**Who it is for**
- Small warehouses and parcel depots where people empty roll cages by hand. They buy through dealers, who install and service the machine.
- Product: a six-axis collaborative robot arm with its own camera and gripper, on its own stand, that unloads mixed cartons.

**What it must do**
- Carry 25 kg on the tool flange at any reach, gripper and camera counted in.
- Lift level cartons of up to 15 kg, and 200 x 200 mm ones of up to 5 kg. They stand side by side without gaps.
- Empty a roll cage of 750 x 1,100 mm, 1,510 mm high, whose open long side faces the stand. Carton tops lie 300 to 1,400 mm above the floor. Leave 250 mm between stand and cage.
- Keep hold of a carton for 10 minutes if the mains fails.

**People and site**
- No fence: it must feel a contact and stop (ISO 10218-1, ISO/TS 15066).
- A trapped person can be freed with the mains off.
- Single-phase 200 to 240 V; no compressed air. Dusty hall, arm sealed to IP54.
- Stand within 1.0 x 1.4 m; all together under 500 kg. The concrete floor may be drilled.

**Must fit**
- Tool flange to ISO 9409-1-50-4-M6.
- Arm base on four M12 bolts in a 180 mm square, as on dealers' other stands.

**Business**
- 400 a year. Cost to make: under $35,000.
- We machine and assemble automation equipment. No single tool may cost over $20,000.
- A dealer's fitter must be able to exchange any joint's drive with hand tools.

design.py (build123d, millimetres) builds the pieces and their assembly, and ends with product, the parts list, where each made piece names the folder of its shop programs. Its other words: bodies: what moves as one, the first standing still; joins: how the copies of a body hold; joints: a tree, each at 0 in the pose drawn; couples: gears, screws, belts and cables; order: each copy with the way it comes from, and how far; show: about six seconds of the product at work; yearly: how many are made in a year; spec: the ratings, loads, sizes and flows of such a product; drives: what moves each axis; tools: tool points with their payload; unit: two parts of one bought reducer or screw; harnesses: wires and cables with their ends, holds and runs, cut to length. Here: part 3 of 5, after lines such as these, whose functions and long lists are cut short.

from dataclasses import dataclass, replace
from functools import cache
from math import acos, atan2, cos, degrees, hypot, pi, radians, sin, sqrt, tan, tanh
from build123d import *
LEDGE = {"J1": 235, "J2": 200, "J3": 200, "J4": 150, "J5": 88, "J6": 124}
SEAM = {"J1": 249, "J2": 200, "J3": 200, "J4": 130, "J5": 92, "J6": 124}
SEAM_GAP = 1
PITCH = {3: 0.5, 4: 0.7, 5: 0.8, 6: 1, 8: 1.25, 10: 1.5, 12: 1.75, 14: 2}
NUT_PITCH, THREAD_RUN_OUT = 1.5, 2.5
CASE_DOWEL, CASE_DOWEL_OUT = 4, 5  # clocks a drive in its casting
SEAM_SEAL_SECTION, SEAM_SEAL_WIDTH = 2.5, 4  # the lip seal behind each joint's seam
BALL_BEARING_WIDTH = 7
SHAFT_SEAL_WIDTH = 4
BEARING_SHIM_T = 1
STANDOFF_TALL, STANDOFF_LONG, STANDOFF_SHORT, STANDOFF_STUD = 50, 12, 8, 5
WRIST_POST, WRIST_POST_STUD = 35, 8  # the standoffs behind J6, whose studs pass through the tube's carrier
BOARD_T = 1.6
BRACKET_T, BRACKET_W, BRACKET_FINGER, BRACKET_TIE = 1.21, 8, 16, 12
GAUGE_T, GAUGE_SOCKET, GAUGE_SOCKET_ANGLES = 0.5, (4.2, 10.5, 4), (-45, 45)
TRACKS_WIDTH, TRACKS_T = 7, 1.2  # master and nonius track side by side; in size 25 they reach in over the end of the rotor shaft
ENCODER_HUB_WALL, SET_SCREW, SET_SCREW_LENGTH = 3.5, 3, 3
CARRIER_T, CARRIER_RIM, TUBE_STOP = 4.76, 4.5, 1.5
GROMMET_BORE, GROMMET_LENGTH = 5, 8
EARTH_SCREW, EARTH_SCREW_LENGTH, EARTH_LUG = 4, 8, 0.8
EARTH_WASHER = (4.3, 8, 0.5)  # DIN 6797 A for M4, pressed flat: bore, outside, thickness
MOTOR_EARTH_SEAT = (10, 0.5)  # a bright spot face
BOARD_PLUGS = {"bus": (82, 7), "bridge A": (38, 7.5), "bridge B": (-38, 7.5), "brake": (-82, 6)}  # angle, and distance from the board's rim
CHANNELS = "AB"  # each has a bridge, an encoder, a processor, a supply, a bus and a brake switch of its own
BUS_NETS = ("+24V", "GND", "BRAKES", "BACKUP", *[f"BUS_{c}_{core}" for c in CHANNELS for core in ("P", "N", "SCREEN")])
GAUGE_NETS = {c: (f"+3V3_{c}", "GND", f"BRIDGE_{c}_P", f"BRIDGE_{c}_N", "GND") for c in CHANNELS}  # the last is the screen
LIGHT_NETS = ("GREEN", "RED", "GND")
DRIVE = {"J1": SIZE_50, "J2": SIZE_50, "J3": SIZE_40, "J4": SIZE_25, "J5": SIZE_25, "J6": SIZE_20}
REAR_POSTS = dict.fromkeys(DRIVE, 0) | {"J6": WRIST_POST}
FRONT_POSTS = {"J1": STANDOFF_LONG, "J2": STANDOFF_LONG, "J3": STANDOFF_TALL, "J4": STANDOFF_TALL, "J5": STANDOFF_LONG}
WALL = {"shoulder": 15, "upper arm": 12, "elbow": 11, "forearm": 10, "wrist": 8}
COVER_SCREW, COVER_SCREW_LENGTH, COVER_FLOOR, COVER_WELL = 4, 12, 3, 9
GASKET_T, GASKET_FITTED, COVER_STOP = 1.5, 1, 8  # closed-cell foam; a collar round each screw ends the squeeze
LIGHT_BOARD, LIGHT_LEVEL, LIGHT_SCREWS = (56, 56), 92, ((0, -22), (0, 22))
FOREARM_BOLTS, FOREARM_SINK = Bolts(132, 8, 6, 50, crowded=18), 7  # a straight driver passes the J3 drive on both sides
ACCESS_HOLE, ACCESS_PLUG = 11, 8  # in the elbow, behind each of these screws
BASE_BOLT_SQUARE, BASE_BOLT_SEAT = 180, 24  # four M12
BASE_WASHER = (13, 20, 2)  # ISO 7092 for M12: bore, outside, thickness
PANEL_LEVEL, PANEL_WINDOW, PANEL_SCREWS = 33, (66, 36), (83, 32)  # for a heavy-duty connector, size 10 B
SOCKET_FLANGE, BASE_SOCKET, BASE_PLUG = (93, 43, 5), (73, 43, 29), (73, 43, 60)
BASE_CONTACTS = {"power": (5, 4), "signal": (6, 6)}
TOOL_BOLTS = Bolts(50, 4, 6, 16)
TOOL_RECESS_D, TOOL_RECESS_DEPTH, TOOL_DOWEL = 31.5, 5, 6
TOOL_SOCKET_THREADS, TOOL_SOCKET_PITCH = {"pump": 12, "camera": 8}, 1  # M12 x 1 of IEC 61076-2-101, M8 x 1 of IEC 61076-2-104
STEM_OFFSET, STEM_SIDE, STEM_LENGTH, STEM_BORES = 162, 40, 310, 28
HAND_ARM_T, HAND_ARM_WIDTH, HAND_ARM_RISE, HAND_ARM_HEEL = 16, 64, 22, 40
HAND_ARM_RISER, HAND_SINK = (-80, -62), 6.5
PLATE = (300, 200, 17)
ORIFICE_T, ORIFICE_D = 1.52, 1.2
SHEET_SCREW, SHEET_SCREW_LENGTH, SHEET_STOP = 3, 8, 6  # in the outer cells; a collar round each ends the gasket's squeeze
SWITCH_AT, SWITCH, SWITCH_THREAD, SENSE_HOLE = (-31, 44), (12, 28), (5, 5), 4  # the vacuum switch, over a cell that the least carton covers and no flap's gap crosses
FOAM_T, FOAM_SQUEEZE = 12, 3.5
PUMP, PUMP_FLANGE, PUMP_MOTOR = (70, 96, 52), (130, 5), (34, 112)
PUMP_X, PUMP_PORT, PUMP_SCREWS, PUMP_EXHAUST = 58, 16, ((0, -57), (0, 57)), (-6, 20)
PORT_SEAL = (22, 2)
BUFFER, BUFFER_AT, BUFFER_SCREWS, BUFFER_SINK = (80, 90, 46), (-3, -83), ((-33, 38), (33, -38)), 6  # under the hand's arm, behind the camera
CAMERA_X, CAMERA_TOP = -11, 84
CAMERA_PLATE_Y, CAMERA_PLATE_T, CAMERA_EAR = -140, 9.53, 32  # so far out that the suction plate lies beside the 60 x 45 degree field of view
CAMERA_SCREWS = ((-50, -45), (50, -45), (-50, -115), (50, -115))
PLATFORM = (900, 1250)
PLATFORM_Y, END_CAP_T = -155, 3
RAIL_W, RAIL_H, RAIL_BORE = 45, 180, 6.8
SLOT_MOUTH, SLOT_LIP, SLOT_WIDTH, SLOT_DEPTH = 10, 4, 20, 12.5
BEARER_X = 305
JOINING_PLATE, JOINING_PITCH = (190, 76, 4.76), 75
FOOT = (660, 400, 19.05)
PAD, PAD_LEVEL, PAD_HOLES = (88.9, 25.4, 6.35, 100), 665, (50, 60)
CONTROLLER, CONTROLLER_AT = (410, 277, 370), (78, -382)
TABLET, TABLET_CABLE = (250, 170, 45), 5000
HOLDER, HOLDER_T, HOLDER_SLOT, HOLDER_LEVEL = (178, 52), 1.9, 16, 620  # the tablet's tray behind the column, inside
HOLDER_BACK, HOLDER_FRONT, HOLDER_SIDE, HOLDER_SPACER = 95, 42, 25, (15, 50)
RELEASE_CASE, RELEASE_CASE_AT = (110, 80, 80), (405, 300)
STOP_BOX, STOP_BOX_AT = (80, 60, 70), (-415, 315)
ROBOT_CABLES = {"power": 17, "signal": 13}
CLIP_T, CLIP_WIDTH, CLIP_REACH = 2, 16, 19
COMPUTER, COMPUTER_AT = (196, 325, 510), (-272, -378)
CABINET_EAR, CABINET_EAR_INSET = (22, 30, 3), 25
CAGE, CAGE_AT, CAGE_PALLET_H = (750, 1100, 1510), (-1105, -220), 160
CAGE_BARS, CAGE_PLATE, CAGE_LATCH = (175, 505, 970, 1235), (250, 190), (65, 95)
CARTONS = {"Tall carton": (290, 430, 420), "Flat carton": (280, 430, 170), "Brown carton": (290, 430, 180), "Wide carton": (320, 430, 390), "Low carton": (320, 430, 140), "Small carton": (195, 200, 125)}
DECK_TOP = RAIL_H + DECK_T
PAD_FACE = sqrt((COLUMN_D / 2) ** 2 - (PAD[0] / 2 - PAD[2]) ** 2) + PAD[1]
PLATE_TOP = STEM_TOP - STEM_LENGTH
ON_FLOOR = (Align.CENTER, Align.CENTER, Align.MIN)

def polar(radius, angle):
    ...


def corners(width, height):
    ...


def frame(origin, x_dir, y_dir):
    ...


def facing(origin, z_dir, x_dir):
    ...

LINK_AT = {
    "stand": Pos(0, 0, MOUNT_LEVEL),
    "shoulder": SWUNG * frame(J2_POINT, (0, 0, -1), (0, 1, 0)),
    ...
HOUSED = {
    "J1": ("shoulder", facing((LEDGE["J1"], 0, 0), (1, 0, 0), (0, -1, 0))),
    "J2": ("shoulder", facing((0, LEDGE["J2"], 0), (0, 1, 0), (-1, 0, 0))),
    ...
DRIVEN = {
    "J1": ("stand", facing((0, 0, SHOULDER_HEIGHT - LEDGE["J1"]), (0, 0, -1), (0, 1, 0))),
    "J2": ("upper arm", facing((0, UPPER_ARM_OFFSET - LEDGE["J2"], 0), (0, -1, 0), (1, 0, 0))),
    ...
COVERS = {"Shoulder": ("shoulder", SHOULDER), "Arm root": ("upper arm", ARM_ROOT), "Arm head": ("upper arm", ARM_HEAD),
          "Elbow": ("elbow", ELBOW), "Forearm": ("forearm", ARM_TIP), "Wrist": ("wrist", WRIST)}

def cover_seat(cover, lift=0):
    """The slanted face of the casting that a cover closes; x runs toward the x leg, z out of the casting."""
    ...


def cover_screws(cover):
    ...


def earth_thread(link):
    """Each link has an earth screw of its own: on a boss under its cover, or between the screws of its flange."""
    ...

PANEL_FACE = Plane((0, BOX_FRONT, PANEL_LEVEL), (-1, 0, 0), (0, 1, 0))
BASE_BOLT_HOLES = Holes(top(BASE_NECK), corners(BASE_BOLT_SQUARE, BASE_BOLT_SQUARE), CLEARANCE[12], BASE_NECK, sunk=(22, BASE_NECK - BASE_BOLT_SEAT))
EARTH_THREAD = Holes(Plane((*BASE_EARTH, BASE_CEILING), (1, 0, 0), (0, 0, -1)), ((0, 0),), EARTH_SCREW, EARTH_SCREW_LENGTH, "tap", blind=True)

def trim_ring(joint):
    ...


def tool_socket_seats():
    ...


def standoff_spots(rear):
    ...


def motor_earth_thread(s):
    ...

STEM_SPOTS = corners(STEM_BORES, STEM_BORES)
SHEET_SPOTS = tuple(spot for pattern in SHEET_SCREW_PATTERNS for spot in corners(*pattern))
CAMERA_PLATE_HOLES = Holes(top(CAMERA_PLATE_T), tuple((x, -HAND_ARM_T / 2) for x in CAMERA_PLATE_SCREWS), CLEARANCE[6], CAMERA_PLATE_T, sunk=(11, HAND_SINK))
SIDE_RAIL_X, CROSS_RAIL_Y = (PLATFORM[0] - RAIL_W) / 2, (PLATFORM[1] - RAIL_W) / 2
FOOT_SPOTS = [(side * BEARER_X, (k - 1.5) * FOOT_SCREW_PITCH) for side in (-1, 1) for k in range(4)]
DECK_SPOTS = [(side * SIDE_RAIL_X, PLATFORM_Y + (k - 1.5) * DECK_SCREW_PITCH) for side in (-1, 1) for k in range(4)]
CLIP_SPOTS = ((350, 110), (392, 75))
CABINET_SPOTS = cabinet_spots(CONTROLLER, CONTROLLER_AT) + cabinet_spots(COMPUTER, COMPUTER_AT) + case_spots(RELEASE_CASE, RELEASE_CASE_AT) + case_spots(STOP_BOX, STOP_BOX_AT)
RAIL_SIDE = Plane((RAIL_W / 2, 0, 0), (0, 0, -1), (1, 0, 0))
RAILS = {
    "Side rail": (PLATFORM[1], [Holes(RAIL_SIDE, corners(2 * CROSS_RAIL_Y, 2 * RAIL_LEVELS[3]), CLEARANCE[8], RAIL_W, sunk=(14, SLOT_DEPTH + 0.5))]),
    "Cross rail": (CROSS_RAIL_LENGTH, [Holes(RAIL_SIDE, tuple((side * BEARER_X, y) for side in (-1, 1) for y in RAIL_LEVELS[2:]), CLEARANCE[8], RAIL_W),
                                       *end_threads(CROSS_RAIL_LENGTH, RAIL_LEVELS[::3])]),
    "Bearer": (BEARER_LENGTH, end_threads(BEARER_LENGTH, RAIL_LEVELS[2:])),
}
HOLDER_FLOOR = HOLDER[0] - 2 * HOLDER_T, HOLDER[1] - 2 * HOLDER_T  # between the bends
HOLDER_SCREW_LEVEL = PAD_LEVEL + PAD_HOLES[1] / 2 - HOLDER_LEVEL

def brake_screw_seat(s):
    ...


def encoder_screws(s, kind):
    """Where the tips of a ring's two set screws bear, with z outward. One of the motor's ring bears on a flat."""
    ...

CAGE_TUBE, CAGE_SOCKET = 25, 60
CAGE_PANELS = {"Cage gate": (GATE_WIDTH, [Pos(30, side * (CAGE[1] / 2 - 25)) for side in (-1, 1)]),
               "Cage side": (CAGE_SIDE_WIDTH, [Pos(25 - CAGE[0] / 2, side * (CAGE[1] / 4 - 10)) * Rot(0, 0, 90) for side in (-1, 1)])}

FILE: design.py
@cache
def make_cage_panel(width):
    foot, head = CAGE_PALLET_H - CAGE_SOCKET, CAGE[2] - CAGE_TUBE / 2
    with BuildPart() as panel:
        with BuildLine(Plane.XZ):
            FilletPolyline((-width / 2, foot), (-width / 2, head), (width / 2, head), (width / 2, foot), radius=70)
        with BuildSketch(Plane((-width / 2, 0, foot))):
            Circle(CAGE_TUBE / 2)
        sweep()
        with Locations(*[(0, 0, z) for z in CAGE_BARS]):
            Cylinder(9, width, rotation=(0, 90, 0))
        with Locations(*[(width * k / 5 - width / 2, 0, CAGE_BARS[0]) for k in range(1, 5)]):
            Cylinder(5, head - CAGE_BARS[0], align=ON_FLOOR)
    return panel.part


@cache
def make_cage_plate():
    with BuildPart() as plate:
        with BuildSketch(Plane.XZ):
            RectangleRounded(*CAGE_PLATE, 6)
        extrude(amount=2)
    return plate.part


@cache
def make_cage_latch():
    with BuildPart() as latch:
        with BuildSketch(Plane.XZ):
            RectangleRounded(*CAGE_LATCH, 6)
        extrude(amount=4)
        with BuildSketch(Plane.XZ):
            with Locations((0, -12)):
                Circle(20)
        extrude(amount=14)
    return latch.part


@cache
def make_carton(name):
    length, width, height = CARTONS[name]
    with BuildPart() as carton:
        Box(length, width, height, align=ON_FLOOR)
        fillet(carton.edges(), 3)
        with Locations((0, 0, height)):  # where the flaps meet
            Box(3, width, 4, mode=Mode.SUBTRACT)
    return carton.part


# ================================================================ Putting it together
WHITE, GREEN, BLACK, GREY = "#f1f0ea paint", "#4f9c22 paint", "black paint", "#e6e7e6 paint"
PIECES, PLACES, SCREW_SIZES, JOINS, GROUPS = {}, {}, {}, [], []
BODIES = {link: [] for link in LINK_AT}
COPIES = {}  # for each joint, the copies that drives, couples and harness name
EARTH_SCREWS = {}  # the copy for each link and each motor
UP, DOWN = Vector(0, 0, 1), Vector(0, 0, -1)
FLIPPED = Rot(180, 0, 0)


def made(name, material, finish, **words):
    PIECES[name] = {"folder": name.lower().replace(" ", "_"), "material": material, "finish": finish, **words}
    return name


def bought(name, what, finish=None, **words):
    PIECES[name] = {"bought": what, **({"finish": finish} if finish else {}), **words}
    return name


def cap_screws(name, d, length):
    SCREW_SIZES[name] = d, length
    return bought(name, f"ISO4762 M{d}x{length}")


def thread(male, d, start, end, pitch=None):
    return {"male": male, "d": d, "pitch": pitch or PITCH[d], "from": list(start), "to": list(end)}


def place(name, body, *places):
    """Copies of a piece on a body; gives their names."""
    first = len(PLACES.setdefault(name, []))
    PLACES[name] += places
    copies = [f"{name}-{first + k + 1}" for k in range(len(places))]
    BODIES.setdefault(body, []).extend(copies)
    return copies


def at_spots(base, spots, z=0, turn=Pos()):
    return [base * Pos(x, y, z) * turn for x, y in spots]


def point(base, *where):
    return [round(v, 3) for v in (base * Pos(*where)).position]


def way(base, *direction):
    return [round(v, 6) for v in ((base * Pos(*direction)).position - base.position).normalized()]


def put(copies, coming_from=None, travel=60):
    return {"put": list(copies), **({"from": list(coming_from), "travel": travel} if coming_from else {})}


def led_in(copies, places, lift, toward, out=None):
    """Screws that come in sideways and are then lowered into their holes; toward(place) is the move aside."""
    return [{"put": [copy], "path": [list(Vector(way(at, 0, 0, 1)) * lift), list(toward(at)), *([list(out)] if out else [])]} for copy, at in zip(copies, places)]


def group(name, *steps):
    GROUPS.append({"group": name, "steps": list(steps)})
    return ["@" + name]


def join(first, second, how):
    JOINS.extend([a, b, how] for a in first for b in second)


def housed_at(joint):
    return LINK_AT[HOUSED[joint][0]] * HOUSED[joint][1]


def driven_at(joint):
    return LINK_AT[DRIVEN[joint][0]] * DRIVEN[joint][1]


def earth_at(link):
    """Where the toothed washer of a link's earth screw lies."""
    hole = EARTH_THREAD if link == "stand" else earth_thread(link)
    return LINK_AT[link] * hole.face.location * Pos(*hole.spots[0]) * (Pos() if hole.blind else Pos(0, 0, -hole.depth) * FLIPPED)


def motor_earth_at(joint):
    return housed_at(joint) * motor_earth_thread(DRIVE[joint]).face.offset(-MOTOR_EARTH_SEAT[1]).location


def fit_earth(name, body, at, lugs=1):
    washer = place(bought("Earth lock washer", "toothed lock washer for M4", material="steel"), body, at)
    EARTH_SCREWS[name], = place(cap_screws("Earth screw", EARTH_SCREW, EARTH_SCREW_LENGTH), body, at * Pos(0, 0, EARTH_WASHER[2] + lugs * EARTH_LUG))
    return [put(washer, way(at, 0, 0, 1), 250), put([EARTH_SCREWS[name]], way(at, 0, 0, 1), 250)]


def dowels(d):
    return bought(f"Dowel {d}", f"ISO2338 {d}x{2.5 * d:g}")


def standoffs(length, stud=STANDOFF_STUD):
    return bought(f"Standoff {length}", f"hexagon standoff M3 x {length}, male and female", "brass", material="brass",
                  threads=[thread(True, 3, (0, 0, 0), (0, 0, -stud)), thread(False, 3, (0, 0, length), (0, 0, length - STANDOFF_STUD))])


def build_motor(joint):
    """Stator, rotor and bearings between housing and front shield, with the wave generator on the shaft."""
    s, link, at, spinning = DRIVE[joint], HOUSED[joint][0], housed_at(joint), f"{joint} rotor"
    n, g, front, rear = s.name, s.grams, way(at, 0, 0, 1), way(at, 0, 0, -1)
    bearing_places = (at * Pos(0, 0, s.front_bearing), at * Pos(0, 0, s.rear_bearing))
    ball = f"deep groove ball bearing {s.ball_bearing}-ZZ, {s.shaft_d} x {s.ball_d} x {BALL_BEARING_WIDTH}"
    housing = place(made(f"Motor housing {n}", "steel C45", "blackened steel"), link, at)
    stator = place(bought(f"Stator {n}", motor_name(s), "copper", grams=g["stator"]), link, at)
    shim = place(bought(f"Bearing shim {n}", f"laminated shim {s.ball_d - 4} x {s.ball_d - 0.2} x {BEARING_SHIM_T}, layers of 0.025", "steel", material="steel"), link, at)
    shaft, nut = (place(made(f"{name} {n}", "alloy steel 42CrMo4", "steel", threads=[thread(male, s.shaft_thread, (0, 0, s.shaft_tip), (0, 0, s.spline_top), s.shaft_pitch)]), spinning, at)
                  for name, male in (("Rotor shaft", True), ("Rotor nut", False)))
    sleeve = place(bought(f"Seal sleeve {n}", f"inner ring {s.shaft_d} x {s.sleeve_d} x 7, 60 HRC, plunge ground without lead", "steel", material="steel"), spinning, at)
    rotor = place(bought(f"Rotor {n}", motor_name(s), "nickel", grams=g["rotor"]), spinning, at)
    inner = place(bought(f"Rotor bearing inner {n}", ball, "steel", grams=round(0.4 * g["ball"])), spinning, *bearing_places)
    outer = place(bought(f"Rotor bearing outer {n}", ball, "steel", grams=round(0.6 * g["ball"])), link, *bearing_places)
    shield = place(made(f"Front shield {n}", "steel C45", "blackened steel"), link, at)
    seal = place(bought(f"Shaft seal {n}", f"rotary lip seal {s.sleeve_d} x {s.shaft_seal_d} x {SHAFT_SEAL_WIDTH}", "#6b3a26 plastic", material="rubber FKM"), link, at)
    wave = place(bought(f"Wave generator {n}", gear_name(s), "steel", material="steel", grams=g["wave"]), spinning, at)
    join(stator, housing, "glue"), join(rotor, shaft, "glue"), join(inner + sleeve, shaft, "press"), join(seal, shield, "press")
    COPIES[joint].update(housing=housing[0], stator=stator[0], rotor=rotor[0], wave=wave[0])
    armature = group(f"{joint} rotor", put(shaft), put(rotor, front, 110), put([inner[0], outer[0]], front), put([inner[1], outer[1]], rear), put(sleeve, front))
    sealed = group(f"{joint} shield", put(shield), put(seal, front, 20))
    return group(f"{joint} motor", put(housing), put(stator, front, 70), put(shim, front, 70), put(armature, front, 100), put(sealed, front), put(wave, front), put(nut, front))


def motor_name(s):
    return f"frameless AC servo motor {s.stator_d} x {s.stator_length}, 200 V, {s.motor_torque} N m at {s.rpm} rpm"


def gear_name(s):
    return f"strain wave reducer component set, size {s.name}, {s.ratio}:1, hollow cup type"


def build_gear(joint):
    """Output bearing and hub with flexspline, gear case, circular spline and cable tube."""
    s, (link, output), at, out = DRIVE[joint], (HOUSED[joint][0], DRIVEN[joint][0]), housed_at(joint), driven_at(joint)
    n, g, front, rear = s.name, s.grams, way(at, 0, 0, 1), way(at, 0, 0, -1)
    crossed = f"crossed roller bearing {s.bearing_bore} x {s.bearing_d} x {s.bearing_w}, outer ring drilled"
    outer = place(bought(f"Output bearing outer {n}", crossed, "steel", material="steel", grams=g["outer"]), link, at)
    inner = place(bought(f"Output bearing inner {n}", crossed, "steel", material="steel", grams=g["inner"]), output, out)
    hub, nut = (place(made(f"{name} {n}", "alloy steel 42CrMo4", "steel", threads=[thread(male, s.nut_d, (0, 0, s.hub_top), (0, 0, s.bearing_top), NUT_PITCH)]), output, out)
                for name, male in (("Output hub", True), ("Bearing nut", False)))
    tube = place(made(f"Cable tube {n}", "stainless steel 304", "stainless steel"), output, out)
    seal = place(bought(f"Tube seal {n}", f"V-ring seal for a {s.tube_stock:.1f} mm shaft", "black rubber", material="rubber NBR"), output, out)
    flex = place(bought(f"Flexspline {n}", gear_name(s), "steel", material="steel", grams=g["flex"]), output, out)
    clamp = place(made(f"Clamp ring {n}", "alloy steel 42CrMo4", "steel"), output, out)
    screws = place(cap_screws(f"Flexspline screw {n}", s.flex_bolts.d, s.flex_bolts.length), output, *at_spots(out, s.flex_bolts.spots, s.flex_floor - s.clamp_t, FLIPPED))
    case = place(made(f"Gear case {n}", "steel C45", "blackened steel"), link, at)
    spline = place(bought(f"Circular spline {n}", gear_name(s), "steel", material="steel", grams=g["spline"]), link, at)
    dowel = place(dowels(CASE_DOWEL), link, at * Pos(s.case_bolts.circle / 2, 0, -CASE_DOWEL_OUT))
    join(hub, inner, "press"), join(tube, hub, "press"), join(seal, tube, "press"), join(dowel, case, "press")
    COPIES[joint].update(flex=flex[0])
    return group(f"{joint} gear", put(hub), put(outer + inner, front), put(nut, front), put(flex, rear), put(clamp, rear, 100), put(screws, rear, 100), put(case, rear, 90),
                 put(dowel, rear), put(spline, rear), put(tube, rear, 120), put(seal, rear, 160))


def fit_encoder_ring(joint, kind, body):
    """The step that slides a ring on, and those that screw it tight from between the standoffs."""
    s, at, tips = DRIVE[joint], housed_at(joint), encoder_screws(DRIVE[joint], kind)
    what = (f"magnetic nonius ring {s.rear.ring_d - 2 * TRACKS_WIDTH} x {s.rear.ring_d}, {s.rear.pole_pairs} and {s.rear.pole_pairs - 1} pole pairs, "
            f"on a steel hub bored {s.tail_d if kind == 'Motor' else s.tube_d:g} and tapped for two set screws")
    name = bought(f"{kind} encoder ring {s.name}", what, "blackened steel", material="steel", threads=[thread(False, SET_SCREW, point(tip, 0, 0, ENCODER_HUB_WALL), point(tip, 0, 0, 0)) for tip in tips])
    return put(place(name, body, at), way(at, 0, 0, -1)), [put(place(bought("Encoder screw", f"ISO4026 M{SET_SCREW}x{SET_SCREW_LENGTH}"), body, at * tip * Pos(0, 0, SET_SCREW_LENGTH)), way(at * tip, 0, 0, 1), 45) for tip in tips]


def build_rear(joint):
    """The steps that fit socket, earth, brake, encoder rings, board and the tube's bush behind a motor. From the brake on, all comes off again by its screws."""
    s, (link, output), at, out, named = DRIVE[joint], (HOUSED[joint][0], DRIVEN[joint][0]), housed_at(joint), driven_at(joint), COPIES[joint]
    n, g, rear, spinning, posts, level = s.name, s.grams, way(at, 0, 0, -1), f"{joint} rotor", standoff_spots(s.rear), s.carrier_back - REAR_POSTS[joint]
    socket = place(bought(f"Motor socket {n}", f"{s.plug} socket, 600 V, with a saddle for a {s.motor_d} mm housing", "black plastic", material="PA6", grams=3), link, at)
    brake_name = f"spring-applied holding brake {s.brake_torque} N m, 24 V {24 * s.brake_amps:.0f} W"
    brake = place(bought(f"Brake {n}", brake_name, "zinc steel", grams=g["brake"],
                         threads=[thread(False, 3, (x, y, s.brake_back), (x, y, s.brake_back + STANDOFF_STUD + 1.5)) for x, y in posts]), link, at)
    disc = place(bought(f"Brake disc {n}", brake_name, "dark grey paint", grams=g["disc"]), spinning, at)
    brake_screws = place(cap_screws(f"Brake screw {n}", s.brake_bolts.d, s.brake_bolts.length), link, *at_spots(at, s.brake_bolts.spots, brake_screw_seat(s), FLIPPED))
    fast_ring, fast_screws = fit_encoder_ring(joint, "Motor", spinning)
    slow_ring, slow_screws = fit_encoder_ring(joint, "Output", output)
    lower = place(standoffs(STANDOFF_LONG), link, *at_spots(at, posts, s.brake_back, FLIPPED))
    board = place(made(f"Joint board {s.rear.name}", "FR4", "green plastic"), link, at * Pos(0, 0, s.board_level) * FLIPPED)
    upper = place(standoffs(STANDOFF_SHORT), link, *at_spots(at, posts, s.board_back, FLIPPED))
    carrier = place(made(f"Tube carrier {s.rear.name}", "aluminium 6061-T6", "aluminium"), link, at * Pos(0, 0, s.carrier_back + CARRIER_T) * FLIPPED)
    bush = place(made(f"Tube bush {n}", "acetal (POM)", "white plastic"), link, at)
    fixings = place(cap_screws("Carrier screw", 3, 8), link, *at_spots(at, posts[:1], s.carrier_back, FLIPPED))
    if REAR_POSTS[joint]:
        fixings += place(standoffs(WRIST_POST, WRIST_POST_STUD), link, *at_spots(at, posts[1:], s.carrier_back, FLIPPED))
    bracket = place(made(f"Cable bracket {s.rear.name}", "stainless steel 304", "stainless steel"), link, at * Pos(0, 0, level) * FLIPPED)
    short, long = cap_screws("Board screw", 3, 5), cap_screws("Bracket screw", 3, 10)
    screws = place(short if REAR_POSTS[joint] else long, link, *at_spots(at, posts[1:], level - BRACKET_T, FLIPPED))
    join(socket, [named["housing"]], "glue"), join(bush, carrier, "press")
    named.update(socket=socket[0], brake=brake[0], board=board[0], rear_bracket=bracket[0])
    bushed = group(f"{joint} carrier", put(carrier), put(bush, rear, 20))
    return [put(socket, way(at, 1, 0, 0)), *fit_earth(joint, link, motor_earth_at(joint)), put(brake + disc, rear), put(brake_screws, rear), fast_ring,
            *[put(copies, rear) for copies in (lower, board, upper)], *fast_screws, slow_ring, *slow_screws, *[put(copies, rear) for copies in (bushed, fixings, bracket, screws)]]


def build_drive(joint):
    """A whole cartridge. Two tie screws keep it together while it is run in and goes into its casting."""
    s, (link, output), at, out = DRIVE[joint], (HOUSED[joint][0], DRIVEN[joint][0]), housed_at(joint), driven_at(joint)
    n, front, rear, posts = s.name, way(at, 0, 0, 1), way(at, 0, 0, -1), standoff_spots(s.rear)[1:]
    named = COPIES[joint] = {}
    gear, motor = build_gear(joint), build_motor(joint)
    spline_screws = place(cap_screws(f"Spline screw {n}", s.spline_bolts.d, s.spline_bolts.length), link, *at_spots(at, s.spline_bolts.spots, s.motor_face - s.motor_flange, FLIPPED))
    retainer = place(made(f"Outer retainer {n}", "steel C45", "blackened steel"), link, at)
    seal = place(bought(f"Output seal {n}", f"rotary lip seal {s.land_d} x {s.seal_d} x {s.seal_w}", "black rubber", material="rubber NBR"), link, at)
    tie_screws = place(cap_screws(f"Tie screw {n}", *s.tie_screw), link, *at_spots(at, s.tie_bolts.spots, s.bearing_top + s.retainer_t))
    sensor = place(made(f"Torque sensor {n}", "alloy steel 42CrMo4", "blackened steel"), output, out)
    gauges = place(bought(f"Strain gauges {n}", f"strain gauge foil ring {s.sensor_rim - 4} mm, two full bridges 1 kohm, each with a JST GH connector", "#c8821e plastic", grams=2), output, out)
    dowel = place(dowels(s.dowel), output, out * Pos(s.link_bolts.circle / 2, 0, s.output - 1.5 * s.dowel))
    sensor_screws = place(cap_screws(f"Sensor screw {n}", s.sensor_bolts.d, s.sensor_bolts.length), output, *at_spots(out, s.sensor_bolts.spots, s.output))
    join(seal, retainer, "press"), join(dowel, sensor, "press"), join(gauges, sensor, "glue")
    named.update(gauges=gauges[0])
    steps = [put(gear), put(group(f"{joint} retainer", put(retainer), put(seal, front, 20)), front), put(tie_screws, front), put(motor, rear, 160), put(spline_screws, rear, 160),
             put(group(f"{joint} sensor", put(sensor), put(dowel, front, 30), put(gauges, front, 30)), front), put(sensor_screws, front), *build_rear(joint)]
    if joint in FRONT_POSTS:
        level = s.output + FRONT_POSTS[joint]
        bracket = place(f"Cable bracket {s.rear.name}", output, out * Pos(0, 0, level))
        named.update(front_bracket=bracket[0])
        steps += [put(place(standoffs(FRONT_POSTS[joint]), output, *at_spots(out, posts, s.output)), front), put(bracket, front),
                  put(place("Board screw", output, *at_spots(out, posts, level + BRACKET_T)), front)]
    else:
        grommet = place(bought("Harness grommet", f"slit cable grommet {GROMMET_BORE} x {s.tube_bore}", "black rubber", material="rubber NBR"), output, out * Pos(0, 0, s.hub_face))
        join(grommet, sensor, "press"), steps.append(put(grommet, front, 20))
    return group(f"{joint} drive", *steps)


def with_seam_seal(piece, *joints):
    """The steps that press a seal into each skirt of a link."""
    steps = [put(piece)]
    for joint in joints:
        s, at = DRIVE[joint], driven_at(joint)
        seal = place(bought(f"Seam seal {s.name}", f"low-friction rotary lip seal {s.bearing_d} x {s.skirt_bore:g} x {SEAM_SEAL_WIDTH}, no spring", "black rubber", material="rubber NBR"), DRIVEN[joint][0], at)
        join(seal, piece, "press"), steps.append(put(seal, way(at, 0, 0, -1), 45))
    return steps


def fit_drive(joint):
    s, at = DRIVE[joint], housed_at(joint)
    drive = build_drive(joint)
    screws = place(cap_screws(f"Case screw {s.name}", s.case_bolts.d, s.case_bolts.length), HOUSED[joint][0], *at_spots(at, s.case_bolts.spots, s.bearing_top + s.retainer_t))
    return [put(drive, way(at, 0, 0, 1), 200), put(screws, way(at, 0, 0, 1), 120)]


def screw_to_output(joint):
    s, at = DRIVE[joint], driven_at(joint)
    screws = place(cap_screws(f"Link screw {s.name}", s.link_bolts.d, s.link_bolts.length), DRIVEN[joint][0], *at_spots(at, s.link_bolts.spots, s.output + s.link_wall))
    return put(screws, way(at, 0, 0, 1), 1.4 * s.sensor_d)


def cover_at(cover, lift=GASKET_FITTED):
    return LINK_AT[COVERS[cover][0]] * cover_seat(cover, lift).location


def close_cover(cover):
    link, at = COVERS[cover][0], cover_at(cover)
    outside, inside = way(at, 0, 0, 1), way(at, 0, 0, -1)
    gasket = place(made(f"{cover} gasket", "foam", "black rubber"), link, cover_at(cover, 0))
    shell = place(made(f"{cover} cover", "PC-ABS", "#f1f0ea plastic"), link, at)
    screws = place(cap_screws("Cover screw", COVER_SCREW, COVER_SCREW_LENGTH), link, *at_spots(at, cover_screws(cover), COVER_FLOOR))
    if cover == "Shoulder":
        lens = place(made("Status lens", "resin", "#7fdcc8 plastic"), link, at)
        board = place(made("Light board", "FR4", "white plastic"), link, at * Pos(0, 0, LIGHT_LEVEL - BOARD_T))
        fixings = place(bought("Light screw", "TAPPING 2.9x9.5"), link, *at_spots(at, LIGHT_SCREWS, LIGHT_LEVEL - BOARD_T, FLIPPED))
        join(lens, shell, "glue")
        shell = group("lit cover", put(shell), put(lens, outside), put(board, inside, 120), put(fixings, inside, 120))
    return [put(gasket, outside, 100), put(shell, outside, 100), put(screws, outside, 140)]


PANEL_AT = LINK_AT["stand"] * PANEL_FACE.location
PLUG_AT = PANEL_AT * Pos(0, 0, BASE_SOCKET[2])
TOOL_SOCKETS = {"pump": ("Tool socket", "5 poles, A-coded"), "camera": ("Camera socket", "hybrid for a screened Ethernet pair and power, IEC 63171-6")}
TOOL_SOCKETS_AT = [driven_at("J6") * seat.location for seat in tool_socket_seats()]


def fit_trim_ring(joint, name):
    link, at = HOUSED[joint][0], housed_at(joint) * Pos(0, 0, SEAM[joint] - LEDGE[joint])
    steps = [put(place(made(name, "aluminium 6061-T6", GREEN), link, at), way(at, 0, 0, 1), 80)]
    for hole in trim_ring(joint)[1]:
        seat = at * hole.face.location * Pos(0, 0, -0.05)
        steps.append(put(place(bought("Ring screw", "ISO4026 M3x3"), link, seat), way(seat, 0, 0, 1), 20))
    return steps


def build_arm():
    casting = {link: place(made(link.capitalize(), "aluminium A356", WHITE), link, LINK_AT[link]) for link in WALL}
    outward, inward = ({joint: way(housed_at(joint), 0, 0, side) for joint in DRIVE} for side in (1, -1))
    behind, j4, seam = way(PANEL_AT, 0, 0, 1), driven_at("J4"), SEAM["J4"] - LEDGE["J4"]
    earth = lambda link, lugs=1: fit_earth(link, link, earth_at(link), lugs)
    base = place(made("Base", "aluminium A356", BLACK), "stand", LINK_AT["stand"])
    connector = "heavy-duty connector size 10 B with leading earth and crimp inserts: 20 poles 500 V 16 A, 36 poles 32 V 4 A"
    socket, plug = (place(bought(name, connector, "#8d9296 paint", grams=grams), "stand", at) for name, grams, at in (("Base socket", 220, PANEL_AT), ("Base plug", 350, PLUG_AT)))
    socket_screws = place(cap_screws("Socket screw", 4, 12), "stand", *at_spots(PANEL_AT, corners(*PANEL_SCREWS), SOCKET_FLANGE[2]))
    green = place(made("Forearm ring", "aluminium 7075-T6", GREEN), "forearm", j4)
    forearm_screws = place(cap_screws("Forearm screw", FOREARM_BOLTS.d, FOREARM_BOLTS.length), "forearm", *at_spots(j4, FOREARM_BOLTS.spots, seam + SEAM_GAP + FOREARM_SINK, FLIPPED))
    stoppers = place(bought("Access plug", f"pull-tab stopper for an {ACCESS_HOLE} mm hole", "black rubber", material="rubber NBR"), "elbow", *at_spots(j4, FOREARM_BOLTS.spots, seam - 6, FLIPPED))
    flange = place(made("Tool flange", "steel C45", "blackened steel"), "hand", driven_at("J6"))
    tool_sockets = [put(place(bought(name, f"M{d} panel socket with leads, {kind}, 4 A", "nickel", grams=grams, threads=[thread(True, d, (0, 0, 0), (0, 0, -6), TOOL_SOCKET_PITCH)]), "hand", at), way(at, 0, 0, 1), 20)
                    for (name, kind), d, grams, at in zip(TOOL_SOCKETS.values(), TOOL_SOCKET_THREADS.values(), (12, 5), TOOL_SOCKETS_AT)]
    join(stoppers, casting["elbow"], "press")
    shoulder = group("shoulder unit", put(casting["shoulder"]), *fit_trim_ring("J1", "Base ring"), *fit_drive("J1"), *fit_drive("J2"), *earth("shoulder"),
                     put(group("sealed base", *with_seam_seal(base, "J1")), outward["J1"], 120), screw_to_output("J1"), *earth("stand", 2), put(socket, behind), put(socket_screws, behind))
    elbow = group("elbow unit", put(casting["elbow"]), *fit_drive("J4"), *fit_drive("J3"), put(group("sealed ring", *with_seam_seal(green, "J4")), outward["J4"], 140), screw_to_output("J4"),
                  put(casting["forearm"], outward["J4"], 100), put(forearm_screws, inward["J4"], 300), put(stoppers, inward["J4"], 250), *earth("elbow"), *fit_drive("J5"), *earth("forearm"))
    washers = place(bought("Base washer", "hardened washer {} x {} x {}, 300 HV".format(*BASE_WASHER), "blackened steel", material="steel"), "stand",
                    *at_spots(LINK_AT["stand"], BASE_BOLT_HOLES.spots, BASE_BOLT_SEAT))
    bolts = place(cap_screws("Base bolt", 12, 45), "stand", *at_spots(LINK_AT["stand"], BASE_BOLT_HOLES.spots, BASE_BOLT_SEAT + BASE_WASHER[2]))
    return [put(shoulder, UP), *led_in(washers + bolts, PLACES["Base washer"] + PLACES["Base bolt"], 90, lambda at: Vector(at.position.X, 0, 0)), put(plug, behind),
            put(group("sealed upper arm", *with_seam_seal(casting["upper arm"], "J2", "J3")), outward["J2"], 120), screw_to_output("J2"), *earth("upper arm"),
            put(elbow, inward["J3"], 140), screw_to_output("J3"),
            put(group("sealed wrist", *with_seam_seal(casting["wrist"], "J5")), outward["J5"], 90), screw_to_output("J5"), *earth("wrist"), *fit_trim_ring("J6", "Wrist ring"), *fit_drive("J6"),
            put(group("wired flange", *with_seam_seal(flange, "J6"), *tool_sockets), outward["J6"]), screw_to_output("J6"), *[step for cover in COVERS for step in close_cover(cover)]]


PLATE_AT = LINK_AT["hand"] * Pos(-STEM_OFFSET, 0, PLATE_TOP)
PUMP_AT = PLATE_AT * Pos(PUMP_X, 0, 0)
BUFFER_TOP = LINK_AT["hand"] * Pos(*BUFFER_AT, -HAND_ARM_T)
CAMERA_AT = LINK_AT["hand"] * Pos(CAMERA_X, CAMERA_PLATE_Y - CAMERA_PLATE_T, CAMERA_TOP)


def build_hand():
    at, alloy, screw = LINK_AT["hand"], "aluminium 6061-T6", cap_screws("Stem screw", 6, 25)
    upright, ahead, behind = at * Plane.XZ.offset(-CAMERA_PLATE_Y).location, way(at, 0, -1, 0), way(at, 0, 1, 0)
    arm = place(made("Hand arm", alloy, "aluminium"), "hand", at)
    dowel = place(dowels(TOOL_DOWEL), "hand", at * Pos(TOOL_BOLTS.circle / 2, 0, -10))
    stem = place(made("Stem", "aluminium 6063-T6", "aluminium"), "hand", PLATE_AT)
    plate = place(made("Suction plate", alloy, "aluminium"), "hand", PLATE_AT)
    sheet = place(made("Orifice sheet", "aluminium 5052-H32", "aluminium"), "hand", PLATE_AT * Pos(0, 0, -PLATE[2] - ORIFICE_T))
    gasket = place(made("Plenum gasket", "foam", "black rubber"), "hand", PLATE_AT * Pos(0, 0, -PLATE[2]))
    foam = place(made("Foam pad", "foam", "black rubber"), "hand", PLATE_AT * Pos(0, 0, -PLATE[2] - ORIFICE_T - FOAM_T))
    seal = place(bought("Port seal", "ORING {}x{}".format(*PORT_SEAL)), "hand", PUMP_AT * Pos(0, 0, 0.4 * PORT_SEAL[1]))
    pump = place(bought("Vacuum pump", "brushless radial vacuum blower 24 V 84 W, -17 kPa shut, 300 l/min free, with latching driver, intake screen and release valve", "#c9cbcc paint", grams=700), "hand", PUMP_AT)
    switch = place(bought("Vacuum switch", "electronic vacuum switch 24 V, M5 with sealing ring, set to -5 kPa, with lead and M8 plug", "nickel", grams=20,
                          threads=[thread(True, SWITCH_THREAD[0], (0, 0, 0), (0, 0, -SWITCH_THREAD[1]))]), "hand", PLATE_AT * Pos(*SWITCH_AT))
    buffer = place(bought("Pump buffer", "inline DC UPS 24 V 4 A with leads: LiFePO4 battery 28 Wh, charger, protection, thermistor, fuse and buzzer", "black plastic", grams=480), "hand", BUFFER_TOP)
    carrier = place(made("Camera plate", alloy, BLACK), "hand", upright)
    camera = place(bought("Camera", "stereo 3D camera with pattern projector, 24 V 24 W", "#1b2027 paint", grams=2400,
                          threads=[thread(False, 6, (-x - CAMERA_X, 0, z - CAMERA_TOP), (-x - CAMERA_X, -12, z - CAMERA_TOP)) for x, z in CAMERA_SCREWS]), "hand", CAMERA_AT)
    short = cap_screws("Hand screw", TOOL_BOLTS.d, TOOL_BOLTS.length)
    join(dowel, arm, "press"), join(gasket + foam, sheet, "glue")
    cup = group("suction head", put(stem), put(plate, DOWN), put(place(screw, "hand", *at_spots(PLATE_AT, STEM_SPOTS, GASKET_FITTED + HAND_SINK - PLATE[2], FLIPPED)), DOWN),
                put(group("pad", put(sheet), put(gasket, UP, 20), put(foam, DOWN, 20)), DOWN),
                put(place(cap_screws("Sheet screw", SHEET_SCREW, SHEET_SCREW_LENGTH), "hand", *at_spots(PLATE_AT, SHEET_SPOTS, -PLATE[2] - ORIFICE_T, FLIPPED)), DOWN),
                put(switch, UP, 20), put(seal, UP, 20), put(pump, UP, 20), put(place(cap_screws("Pump screw", 5, 12), "hand", *at_spots(PUMP_AT, PUMP_SCREWS, PUMP_FLANGE[1])), UP))
    hand = group("hand", put(arm), put(dowel, UP), put(cup, DOWN), put(place(screw, "hand", *at_spots(at * Pos(-STEM_OFFSET, 0), STEM_SPOTS, HAND_ARM_RISE - HAND_SINK)), UP))
    return [{"put": hand, "path": [[0, 0, -20], [-160, 0, 0], [0, 0, 1400]]}, put(place(short, "hand", *at_spots(at, TOOL_BOLTS.spots, HAND_SINK - HAND_ARM_T, FLIPPED)), DOWN, 30), put(carrier, ahead),
            put(place(short, "hand", *at_spots(upright, CAMERA_PLATE_HOLES.spots, CAMERA_PLATE_T - HAND_SINK)), ahead), put(camera, ahead),
            put(place(cap_screws("Camera screw", 6, 20), "hand", *at_spots(upright, CAMERA_SCREWS, 0, FLIPPED)), behind),
            put(buffer, DOWN), put(place(cap_screws("Buffer screw", 5, 50), "hand", *at_spots(BUFFER_TOP, BUFFER_SCREWS, BUFFER_SINK - BUFFER[2], FLIPPED)), DOWN)]


CLIPS_AT = [(facing((side * PAD_HOLES[0] / 2, PAD_FACE, PAD_LEVEL - PAD_HOLES[1] / 2), (0, 1, 0), (side, 0, 0)), Pos(*spot, DECK_TOP)) for side, spot in zip((1, -1), CLIP_SPOTS)]
HOLDER_AT = Pos(0, PAD_FACE + HOLDER_SPACER[1] + HOLDER_T + HOLDER[1] / 2, HOLDER_LEVEL)
TABLET_AT = HOLDER_AT * facing((0, HOLDER_FLOOR[1] / 2 - TABLET[2], HOLDER_T + TABLET[0] / 2), (0, 1, 0), (0, 0, 1))


def hang_tablet():
    """The tablet stands in a tray on the column's rear pad, with its stop button 845 above the floor."""
    behind, seats = (0, 1, 0), [facing((side * PAD_HOLES[0] / 2, PAD_FACE, HOLDER_LEVEL + HOLDER_SCREW_LEVEL), (0, 1, 0), (1, 0, 0)) for side in (-1, 1)]
    spacers = place(bought("Holder spacer", "spacer sleeve 8.4 x {} x {}".format(*HOLDER_SPACER), "zinc steel", material="steel"), "stand", *seats)
    holder = place(made("Tablet holder", "steel DC01", GREY), "stand", HOLDER_AT)
    screws = place(bought("Holder screw", "ISO7380 M8x60"), "stand", *[at * Pos(0, 0, HOLDER_SPACER[1] + HOLDER_T) for at in seats])
    tablet = place(bought("Teach tablet", "teach tablet 24 V 12 W with emergency stop button and enabling switch, two contacts each", "black plastic", grams=1100), "stand", TABLET_AT)
    join(tablet, holder, "rests")
    return [put(spacers, behind), put(holder, behind), put(screws, behind, 130), put(tablet, UP, 100)]

def build_stand():
    alloy, half = "aluminium 6063-T6", RAIL_W / 2
    lying = lambda x, y, outward: frame((x, y, RAIL_H / 2), outward, UP)
    nut = bought("Slot nut", "T-slot nut M8 for a 10 mm slot", "zinc steel", material="steel", threads=[thread(False, 8, (0, 0, -1), (0, 0, -11))])
    deck = place(made("Deck", "mild steel S235", "#d8dad9 paint"), "stand", Pos(0, 0, RAIL_H))
    bearers = place(made("Bearer", alloy, "aluminium"), "stand", *[lying(side * BEARER_X, PLATFORM_Y, (side, 0, 0)) for side in (-1, 1)])
    steps = [put(bearers), put(place(nut, "stand", *at_spots(Pos(), FOOT_SPOTS, RAIL_H)), (0, 1, 0), 700)]
    for side in (-1, 1):
        outward = (0, side, 0)
        face = facing((0, PLATFORM_Y + side * PLATFORM[1] / 2, RAIL_H - RAIL_W), outward, (-side, 0, 0))
        plates = at_spots(face, [(-BEARER_X, 0), (BEARER_X, 0)])
        outer = [at for plate in plates for at in at_spots(plate, corners(2 * JOINING_PITCH, RAIL_W))]
        middle = [at for plate in plates for at in at_spots(plate, [(0, -half), (0, half)], JOINING_PLATE[2])]
        steps += [put(place(made("Cross rail", alloy, "aluminium"), "stand", lying(0, PLATFORM_Y + side * CROSS_RAIL_Y, outward)), outward),
                  put(place(nut, "stand", *[at * Rot(0, 0, 90) for at in outer]), (1, 0, 0), PLATFORM[0]),
                  put(place(made("Joining plate", "mild steel S235", GREY), "stand", *plates), outward),
                  put(place(bought("Joining screw", "ISO7380 M8x16"), "stand", *[at * Pos(0, 0, JOINING_PLATE[2]) for at in outer]), outward),
                  put(place(bought("Bearer screw", "ISO7380 M8x70"), "stand", *middle), outward, 90)]
    for side in (-1, 1):
        rail = lying(side * SIDE_RAIL_X, PLATFORM_Y, (side, 0, 0))
        copy = place(made("Side rail", alloy, "aluminium"), "stand", rail)
        steps += [put(copy, (side, 0, 0)),
                  put(place(cap_screws("Rail screw", 8, 55), "stand", *at_spots(rail * RAIL_SIDE.location, RAILS["Side rail"][1][0].spots, -SLOT_DEPTH - 0.5)), (side, 0, 0), 90),
                  put(place(nut, "stand", *at_spots(Pos(), [spot for spot in DECK_SPOTS if spot[0] * side > 0], RAIL_H)), (0, 1, 0), PLATFORM[1])]
        for end in (rail * Pos(0, 0, PLATFORM[1] / 2), rail * FLIPPED * Pos(0, 0, PLATFORM[1] / 2)):
            cap = place(bought("End cap", "profile end cap 45 x 180", "#55585a plastic", material="PA6"), "stand", end)
            join(cap, copy, "press")
            steps.append(put(cap, way(end, 0, 0, 1)))
    cabinets = [place(bought(name, what, finish, grams=grams), "stand", Pos(*at, DECK_TOP))[0] for name, what, finish, grams, at in (
        ("Controller", "robot controller cabinet with main breaker, six servo amplifiers, fused 24 V supply and two-channel stop circuit", "#15171a paint", 20000, CONTROLLER_AT),
        ("Vision computer", "industrial computer cabinet for carton detection, with 13 A mains breaker and outlet", "#c3c3b6 paint", 15000, COMPUTER_AT),
        ("Brake release unit", "case with a hand-held brake release unit: 24 V battery, a hold-to-run button for each axis, and a lead that plugs into the base socket", "black plastic", 900, RELEASE_CASE_AT),
        ("Stop box", "terminal box 24 V for the site's emergency stop buttons and area scanner, two channels each", "#b9bdbd plastic", 200, STOP_BOX_AT))]
    cabinet_screws = place(cap_screws("Cabinet screw", 8, 12), "stand", *at_spots(Pos(), CABINET_SPOTS, DECK_TOP + CABINET_EAR[2]))
    foot = place(made("Pedestal foot", "mild steel S235", GREY), "stand", Pos(0, 0, DECK_TOP))
    column = place(made("Column", "mild steel S235", GREY), "stand", Pos(0, 0, DECK_TOP + FOOT[2]))
    head = place(made("Pedestal head", "mild steel S235", GREY), "stand", LINK_AT["stand"])
    pad_places = [Rot(0, 0, angle) * Pos(0, -PAD_FACE, PAD_LEVEL) for angle in range(0, 360, 90)]
    pads = place(made("Column pad", "mild steel S235", GREY), "stand", *pad_places)
    join(foot + head + pads, column, "weld")  # MIG fillets
    pedestal = group("pedestal", put(foot), put(column, UP), put(head, UP), *[put([pad], way(at, 0, -1, 0)) for pad, at in zip(pads, pad_places)])
    clips = [put(place(name, "stand", at * Pos(0, 0, z)), way(at, 0, 0, 1)) for d, places in zip(ROBOT_CABLES.values(), CLIPS_AT) for at in places
             for name, z in ((bought(f"Cable clip {d}", f"rubber-lined P-clip {d} mm", "zinc steel", material="steel"), 0), (bought("Clip screw", "ISO7380 M8x10"), CLIP_T))]
    return [*steps, put(deck, UP), put(place(bought("Deck screw", "ISO7380 M8x20"), "stand", *at_spots(Pos(), DECK_SPOTS, DECK_TOP)), UP),
            put(pedestal, UP, 600), put(place(cap_screws("Foot screw", 8, 40), "stand", *at_spots(Pos(), FOOT_SPOTS, DECK_TOP + FOOT[2])), UP), *clips,
            put(cabinets, UP), put(cabinet_screws, UP, 540), *hang_tablet()]


# Cartons: kind, place in the cage, and the carton below it.
LOAD = (("Tall carton", (-145, -295), None), ("Flat carton", (-148, -295), 0), ("Wide carton", (182, -295), None), ("Low carton", (182, -295), 2), ("Small carton", (122, -405), 3),
        ("Tall carton", (-145, 240), None), ("Flat carton", (-148, 240), 5), ("Tall carton", (200, 280), None), ("Brown carton", (200, 280), 7))


def build_load():
    at, tube = Pos(*CAGE_AT), "#a39d8f paint"
    pallet = place(bought("Cage pallet", "roll cage pallet base", "#111412 plastic", material="HDPE", grams=14000, prop=True), "stand", at)
    panels = [copy for name, (_, places) in CAGE_PANELS.items()
              for copy in place(bought(name, f"roll {name.lower()}, welded tube", tube, material="steel", grams=7000, prop=True), "stand", *[at * p for p in places])]
    sign = place(bought("Cage plate", "roll cage label plate", "#9a8567 paint", material="steel", prop=True), "stand",
                 at * CAGE_PANELS["Cage gate"][1][1] * Pos(75, -5, CAGE_BARS[-1] + CAGE_PLATE[1] / 2 + 15))
    latches = place(bought("Cage latch", "roll cage latch plate", "#9a8567 paint", material="steel", prop=True), "stand",
                    *[at * CAGE_PANELS[name][1][0] * Pos(x, -9, CAGE_BARS[-1] + 10 - CAGE_LATCH[1] / 2) for name, x in (("Cage gate", -131), ("Cage side", -58))])
    join(panels, pallet, "rests"), join(sign, panels[1:2], "weld")  # the panels stand in sockets
    join(latches[:1], panels[:1], "weld"), join(latches[1:], panels[2:3], "weld")
    steps, tops, copies = [put(pallet, UP), put(panels, UP, 100), put(sign + latches[:1], (0, -1, 0), 20), put(latches[1:], (1, 0, 0), 20)], [], []
    for name, spot, below in LOAD:
        level = CAGE_PALLET_H if below is None else tops[below]
        colour = "#eadfdc paint" if name in ("Flat carton", "Wide carton", "Low carton") else "#a98442 paint"
        carton = place(bought(name, "carton {} x {} x {}".format(*CARTONS[name]), colour, material="card", grams=5000, prop=True), "stand", at * Pos(*spot, level))
        join(carton, pallet if below is None else copies[below], "rests")
        tops.append(level + CARTONS[name][2]), copies.append(carton), steps.append(put(carton, UP, CAGE[2]))
    return steps


STEPS = [*build_stand(), *build_load(), *build_arm(), *build_hand()]


# ================================================================ Wiring
# Mains, 200 to 240 V, enters the computer cabinet and goes on to the controller, whose stop circuit cuts the first two of its rails:
#   motors  200 V, three phases from each of its six amplifiers (8.2, 8.2, 4, 2.6, 2.6 and 1.5 A; peaks 9.8, 9.8, 7, 4.7, 4.7 and 3.2): power cable, arm harness, motor socket
#   BRAKES  24 V, 1.4 A for the shoulder and 1.4 A beyond it: signal cable, arm harness, bus plug J1 of each joint board, whose Q1 and Q2 in series switch the coil on plug J4
#   FREE    the low end of each brake coil, by a wire of its own to the base socket, where the robot cable leaves it open. In place of that cable the release unit
#           puts its battery between BRAKES and one of these: that brake opens with no mains, controller or board alive. The link is propped first.
#   +24V    0.4 A, the same way; each channel of a board makes 5 V for its encoder head and 3.3 V for its torque bridge (plugs J2, J3), and reports on its own bus
#   BACKUP  3.6 V, 0.1 mA from the controller's cell, the same way, for the counter that keeps each output's turns while the mains is off
#   camera  24 V, 1 A, with single-pair Ethernet: arm harness, camera socket, camera cable
#   pump    24 V, 3.5 A and 0.3 A to charge its buffer: arm harness, tool socket, pump cable, buffer, buffer cable. A pulse on GRIP starts it, and only one on RELEASE stops
#           and vents it; if its supply is lost the buffer sounds and runs it for 15 minutes. HELD comes by the switch cable from the vacuum switch, on the carton's side of an orifice
#   light   two 24 V outputs of 20 mA: arm harness, light board
#   tablet  24 V, 0.5 A, with Ethernet and both channels of its stop button and enabling switch: tablet cable
#   site    both channels of the site's stop buttons, outside the arm's sweep, and of its scanner: stop cable, stop box
# A stop is of category 1: the amplifiers halt the arm and carry it until the brakes have closed. They short the windings if the mains fails.
MOTOR_WIRE = {"50": "AWG14", "40": "AWG18", "25": "AWG20", "20": "AWG22"}  # each at no more than half its rating, as they lie in one bundle
EARTH_WIRE = dict(zip(WALL, ("AWG14", "AWG18", "AWG18", "AWG20", "AWG20")))
PHASES = {"U": "red", "V": "white", "W": "black"}
TOOL_CORES = {"pump": (("PUMP_24V", "AWG18", "brown", 3.8), ("GRIP", "AWG28", "white", 0.05), ("PUMP_0V", "AWG18", "blue", 3.8), ("HELD", "AWG28", "black", 0.05),
                       ("RELEASE", "AWG28", "grey", 0.05)),
              "camera": (("DATA_P", "data", "blue", 0.05), ("DATA_N", "data", "white", 0.05), ("CAMERA_24V", "AWG24", "red", 1), ("CAMERA_0V", "AWG24", "black", 1),
                         ("DATA_SCREEN", "data", "grey", 0))}
TOOL_PLUGS = {"pump": "M12 5", "camera": "M8 4"}
SCREENED_PAIR = {"kind": "3x0.08 PTFE screened robot cable: twisted pair and drain wire", "d": 1.8}
SCREENED_QUAD = {"kind": "5x0.05 PTFE screened robot cable: twisted quad and drain wire", "d": 1.8}
BRAKE_CABLE = {"kind": "2x0.08 PTFE twisted pair robot cable", "d": 1.55}
BRAIDED_FROM = 80  # shorter stretches stay bare, and so do those that twist: their fine-stranded wires lie loose, slack and greased
TWIST_SLACK = 1.12
# Free lengths at a drive: to its motor, to its board, from its brake, of the motor's earth lead, and of the stator's leads before and after their dab of glue.
# These stand 45 or more out of their channel before the stator enters its bore, and then lie round the housing to the socket.
CUT_LENGTHS = {"50": (140, 75, 60, 26, 100, 53), "40": (127, 75, 55, 25, 75, 42), "25": (107, 68, 55, 40, 60, 40), "20": (98, 68, 55, 34, 50, 33)}


def end(on, by, base, at=(0, 0, 0), out=(0, 0, 1), **words):
    return {"on": on, "by": by, "at": point(base, *at), "out": way(base, *out), **words}


def tie(on, base, at, along=(0, 0, 1)):
    return {"tie": on, "at": point(base, *at), "along": way(base, *along)}


def run(start, length, finish, base=Pos(), *points):
    return {"via": [start, length, *[point(base, *p) for p in points], finish]}


def wire(net, start, finish, size, colour, *amps):
    """size: a gauge."""
    return [net, start, finish, f"{size} PTFE flex {colour}", *amps]


def pin_field(base, spots, z=0):
    return {str(k + 1): point(base, x, y, z) for k, (x, y) in enumerate(spots)}


def earth_lug(name, base, out, lift=0, **words):
    return end(EARTH_SCREWS[name], f"ring M{EARTH_SCREW}", base, (0, 0, EARTH_WASHER[2] + lift), out, row=way(base, 0, 0, 1), after=EARTH_SCREWS[name], **words)


def over_plug(s, plug, share, z):
    angle, inset = BOARD_PLUGS[plug]
    return *polar(share * (s.rear.board_d / 2 - inset), -angle), z


def rear_tie(joint):
    return DRIVE[joint].carrier_back - REAR_POSTS[joint] - BRACKET_TIE


def add_twist(harness, joint, **step):
    """The stretch that twists in a drive's tube, with the two lines from the gauges to the board."""
    s, at, out, named = DRIVE[joint], housed_at(joint), driven_at(joint), COPIES[joint]
    ends, holds, runs = (harness[key] for key in ("ends", "holds", "runs"))
    front, rear, foil = (f"{joint} {name}" for name in ("front", "rear", "gauges"))
    behind, plugged = rear_tie(joint), joint in FRONT_POSTS
    holds[rear] = tie(named["rear_bracket"], at, (0, 0, behind)) | step
    if plugged:
        ahead = s.output + FRONT_POSTS[joint] + BRACKET_TIE
        holds[front] = tie(named["front_bracket"], out, (0, 0, ahead)) | step
    else:
        ahead = s.hub_face + GROMMET_LENGTH / 2
        holds[front] = {"by": "Harness grommet-1", "at": point(out, 0, 0, ahead), "along": way(out, 0, 0, 1)}
        ends[foil] = end(named["gauges"], "lead", out, (0, s.gauge_radius, s.output + GAUGE_T + 0.6), (0, -1, 0.6), row=way(out, 1, 0, 0), pitch=0.5, **step)
        runs.append(run(front, 34, foil, out, (0, 11, s.output + 5)))
    runs.append(run(front, round(TWIST_SLACK * (ahead - behind)), rear, at, (0, 0, s.flex_face), (0, 0, s.board_level)))
    for n, (c, angle) in enumerate(zip(CHANNELS, GAUGE_SOCKET_ANGLES)):
        plug, source, nets = f"{joint} bridge {c}", f"{foil} {c}" if plugged else foil, GAUGE_NETS[c]
        if plugged:
            side = out * Rot(0, 0, angle)
            ends[source] = end(named["gauges"], f"JST GH {5 + n}", side, (s.gauge_radius, 0, s.output + GAUGE_T + GAUGE_SOCKET[2]), row=way(side, 0, 1, 0), **step)
            runs.append(run(front, round(FRONT_POSTS[joint] + BRACKET_TIE + s.gauge_radius + 10), source, side, (s.gauge_radius / 3, 0, ahead + 11), (s.gauge_radius - 3, 0, ahead)))
        ends[plug] = {"board": named["board"], "ref": f"J{n + 2}", **step}
        runs.append(run(rear, CUT_LENGTHS[s.name][1] + REAR_POSTS[joint], plug, at, over_plug(s, f"bridge {c}", 0.5, behind - 14)))
        cores = [[net, str(k + n * len(nets) * (not plugged)), str(k), colour, 0.01] for k, (net, colour) in enumerate(zip(nets, ("red", "black", "yellow", "white", "grey")), 1)]
        harness["cables"].append({**SCREENED_QUAD, "from": source, "to": plug, "cores": cores})


def add_plugs(harness, joint, **step):
    s, at, named = DRIVE[joint], housed_at(joint), COPIES[joint]
    rating = {"amps": 8.5} if s.plug.startswith("Micro") else {}
    mouth = (s.motor_d + s.socket[0]) / 2, 0, s.lead_level - s.socket[2] / 2
    harness["ends"][f"{joint} motor"] = end(named["socket"], s.plug, at, mouth, (0, 0, -1), row=way(at, 0, 1, 0), fitted_in_place=True, **rating, **step)
    harness["ends"][f"{joint} bus"] = {"board": named["board"], "ref": "J1", "fitted_in_place": True, **step}


def add_joint(harness, joint, **step):
    """The way through a drive, and the branches from its rear tie to its motor and board."""
    s, at, rear, behind = DRIVE[joint], housed_at(joint), f"{joint} rear", rear_tie(joint)
    beside, (to_motor, to_board, *_) = max(s.motor_d + s.socket[0], s.rear.board_d + 8) / 2, CUT_LENGTHS[s.name]
    add_twist(harness, joint, **step), add_plugs(harness, joint, **step)
    harness["runs"] += [run(rear, to_motor, f"{joint} motor", at, (18, 0, behind - 17), (beside - 4, 0, behind + 4), (beside, 0, s.board_level)),
                        run(rear, to_board, f"{joint} bus", at, over_plug(s, "bus", 0.5, behind - 16))]


def add_earth(harness, link, start, length, out, *points):
    """The branch to a link's earth screw, with the crimped splice at which the earth wires of its motors and of the next link leave."""
    at, splice, lead = earth_at(link), f"{link} splice", Vector(out).normalized()
    harness["ends"][f"{link} earth"] = earth_lug(link, at, out, fitted_in_place=True)
    harness["ends"][splice] = {"by": "splice", "body": link, "at": point(at, *(lead * 30 + UP * 6)), "along": way(at, *(lead + UP * 0.3))}
    harness["runs"] += [run(start, length, splice, LINK_AT[link], *points), run(splice, 21, f"{link} earth")]


def connections():
    """Every wire from the base socket outward. The earth passes no motor's plug, and parts only together with the phases beyond it. Only earth is green.
    The buses go from joint to joint, and end at the resistors that are switched in on the board of J6. Their screens are earthed at the controller."""
    power, signal = (map(f"{name}.{{}}".format, range(1, columns * rows + 1)) for name, (columns, rows) in BASE_CONTACTS.items())
    earth = lambda start, finish, size: wire("PE", start, finish, size, "green-yellow")
    wires, trunk = [earth("power.PE", "earth in.1", EARTH_WIRE["shoulder"])], "earth out.1"
    for link, size in EARTH_WIRE.items():
        wires += [earth(trunk, trunk := f"{link} splice.1", size), earth(trunk, f"{link} earth.1", size)]
    bus = {net: next(signal) for net in BUS_NETS}
    for fed in (list(DRIVE)[:2], list(DRIVE)[2:]):  # two feeds share the brakes' current
        if "J1" not in fed:
            bus.update(GND=next(signal), BRAKES=next(signal))
        for n, joint in enumerate(fed):
            s, brakes = DRIVE[joint], round(sum(DRIVE[later].brake_amps for later in fed[n:]), 2)
            wires += [wire(f"{joint}_{phase}", next(power), f"{joint} motor.{k + 1}", MOTOR_WIRE[s.name], colour, s.amps) for k, (phase, colour) in enumerate(PHASES.items())]
            wires.append(earth(f"{HOUSED[joint][0]} splice.1", f"{joint} motor.4", MOTOR_WIRE[s.name]))
            kinds = [("AWG24", "orange", 0.4), ("AWG24", "blue", brakes + 0.3), ("AWG24", "violet", brakes), ("AWG28", "brown", 0.01),
                     *[(f"bus{c}", colour, 0.05) for c in CHANNELS for colour in ("yellow", "white", "grey")]]
            for k, net in enumerate(BUS_NETS):
                wires.append(wire(net, bus[net], f"{joint} bus.{2 * k + 1}", *kinds[k]))
                bus[net] = f"{joint} bus.{2 * k + 2}"
    wires += [wire(f"FREE_{joint}>COIL", next(signal), f"{joint} bus.{2 * len(BUS_NETS) + 1}", "AWG26", "pink") for joint in DRIVE]
    wires += [wire(net, next(signal), f"light.{k + 1}", "AWG26", colour, 0.04) for k, (net, colour) in enumerate(zip(LIGHT_NETS, ("white", "red", "blue")))]
    return wires + [wire(net, next(signal), f"{tool}.{k + 1}", *rest) for tool, cores in TOOL_CORES.items() for k, (net, *rest) in enumerate(cores)]


def screen_lines(harness):
    """Takes the cores of each bus and data line as one screened cable."""
    cables = {}
    for core in [core for core in harness["wires"] if not core[3].startswith("AWG")]:
        net, start, finish, words, amps = core
        (first, from_pin), (last, to_pin), (line, *_, colour) = start.split("."), finish.split("."), words.split()
        cables.setdefault((line, first, last), {**SCREENED_PAIR, "from": first, "to": last, "cores": []})["cores"].append([net, from_pin, to_pin, colour, amps])
        harness["wires"].remove(core)
    harness["cables"] += cables.values()
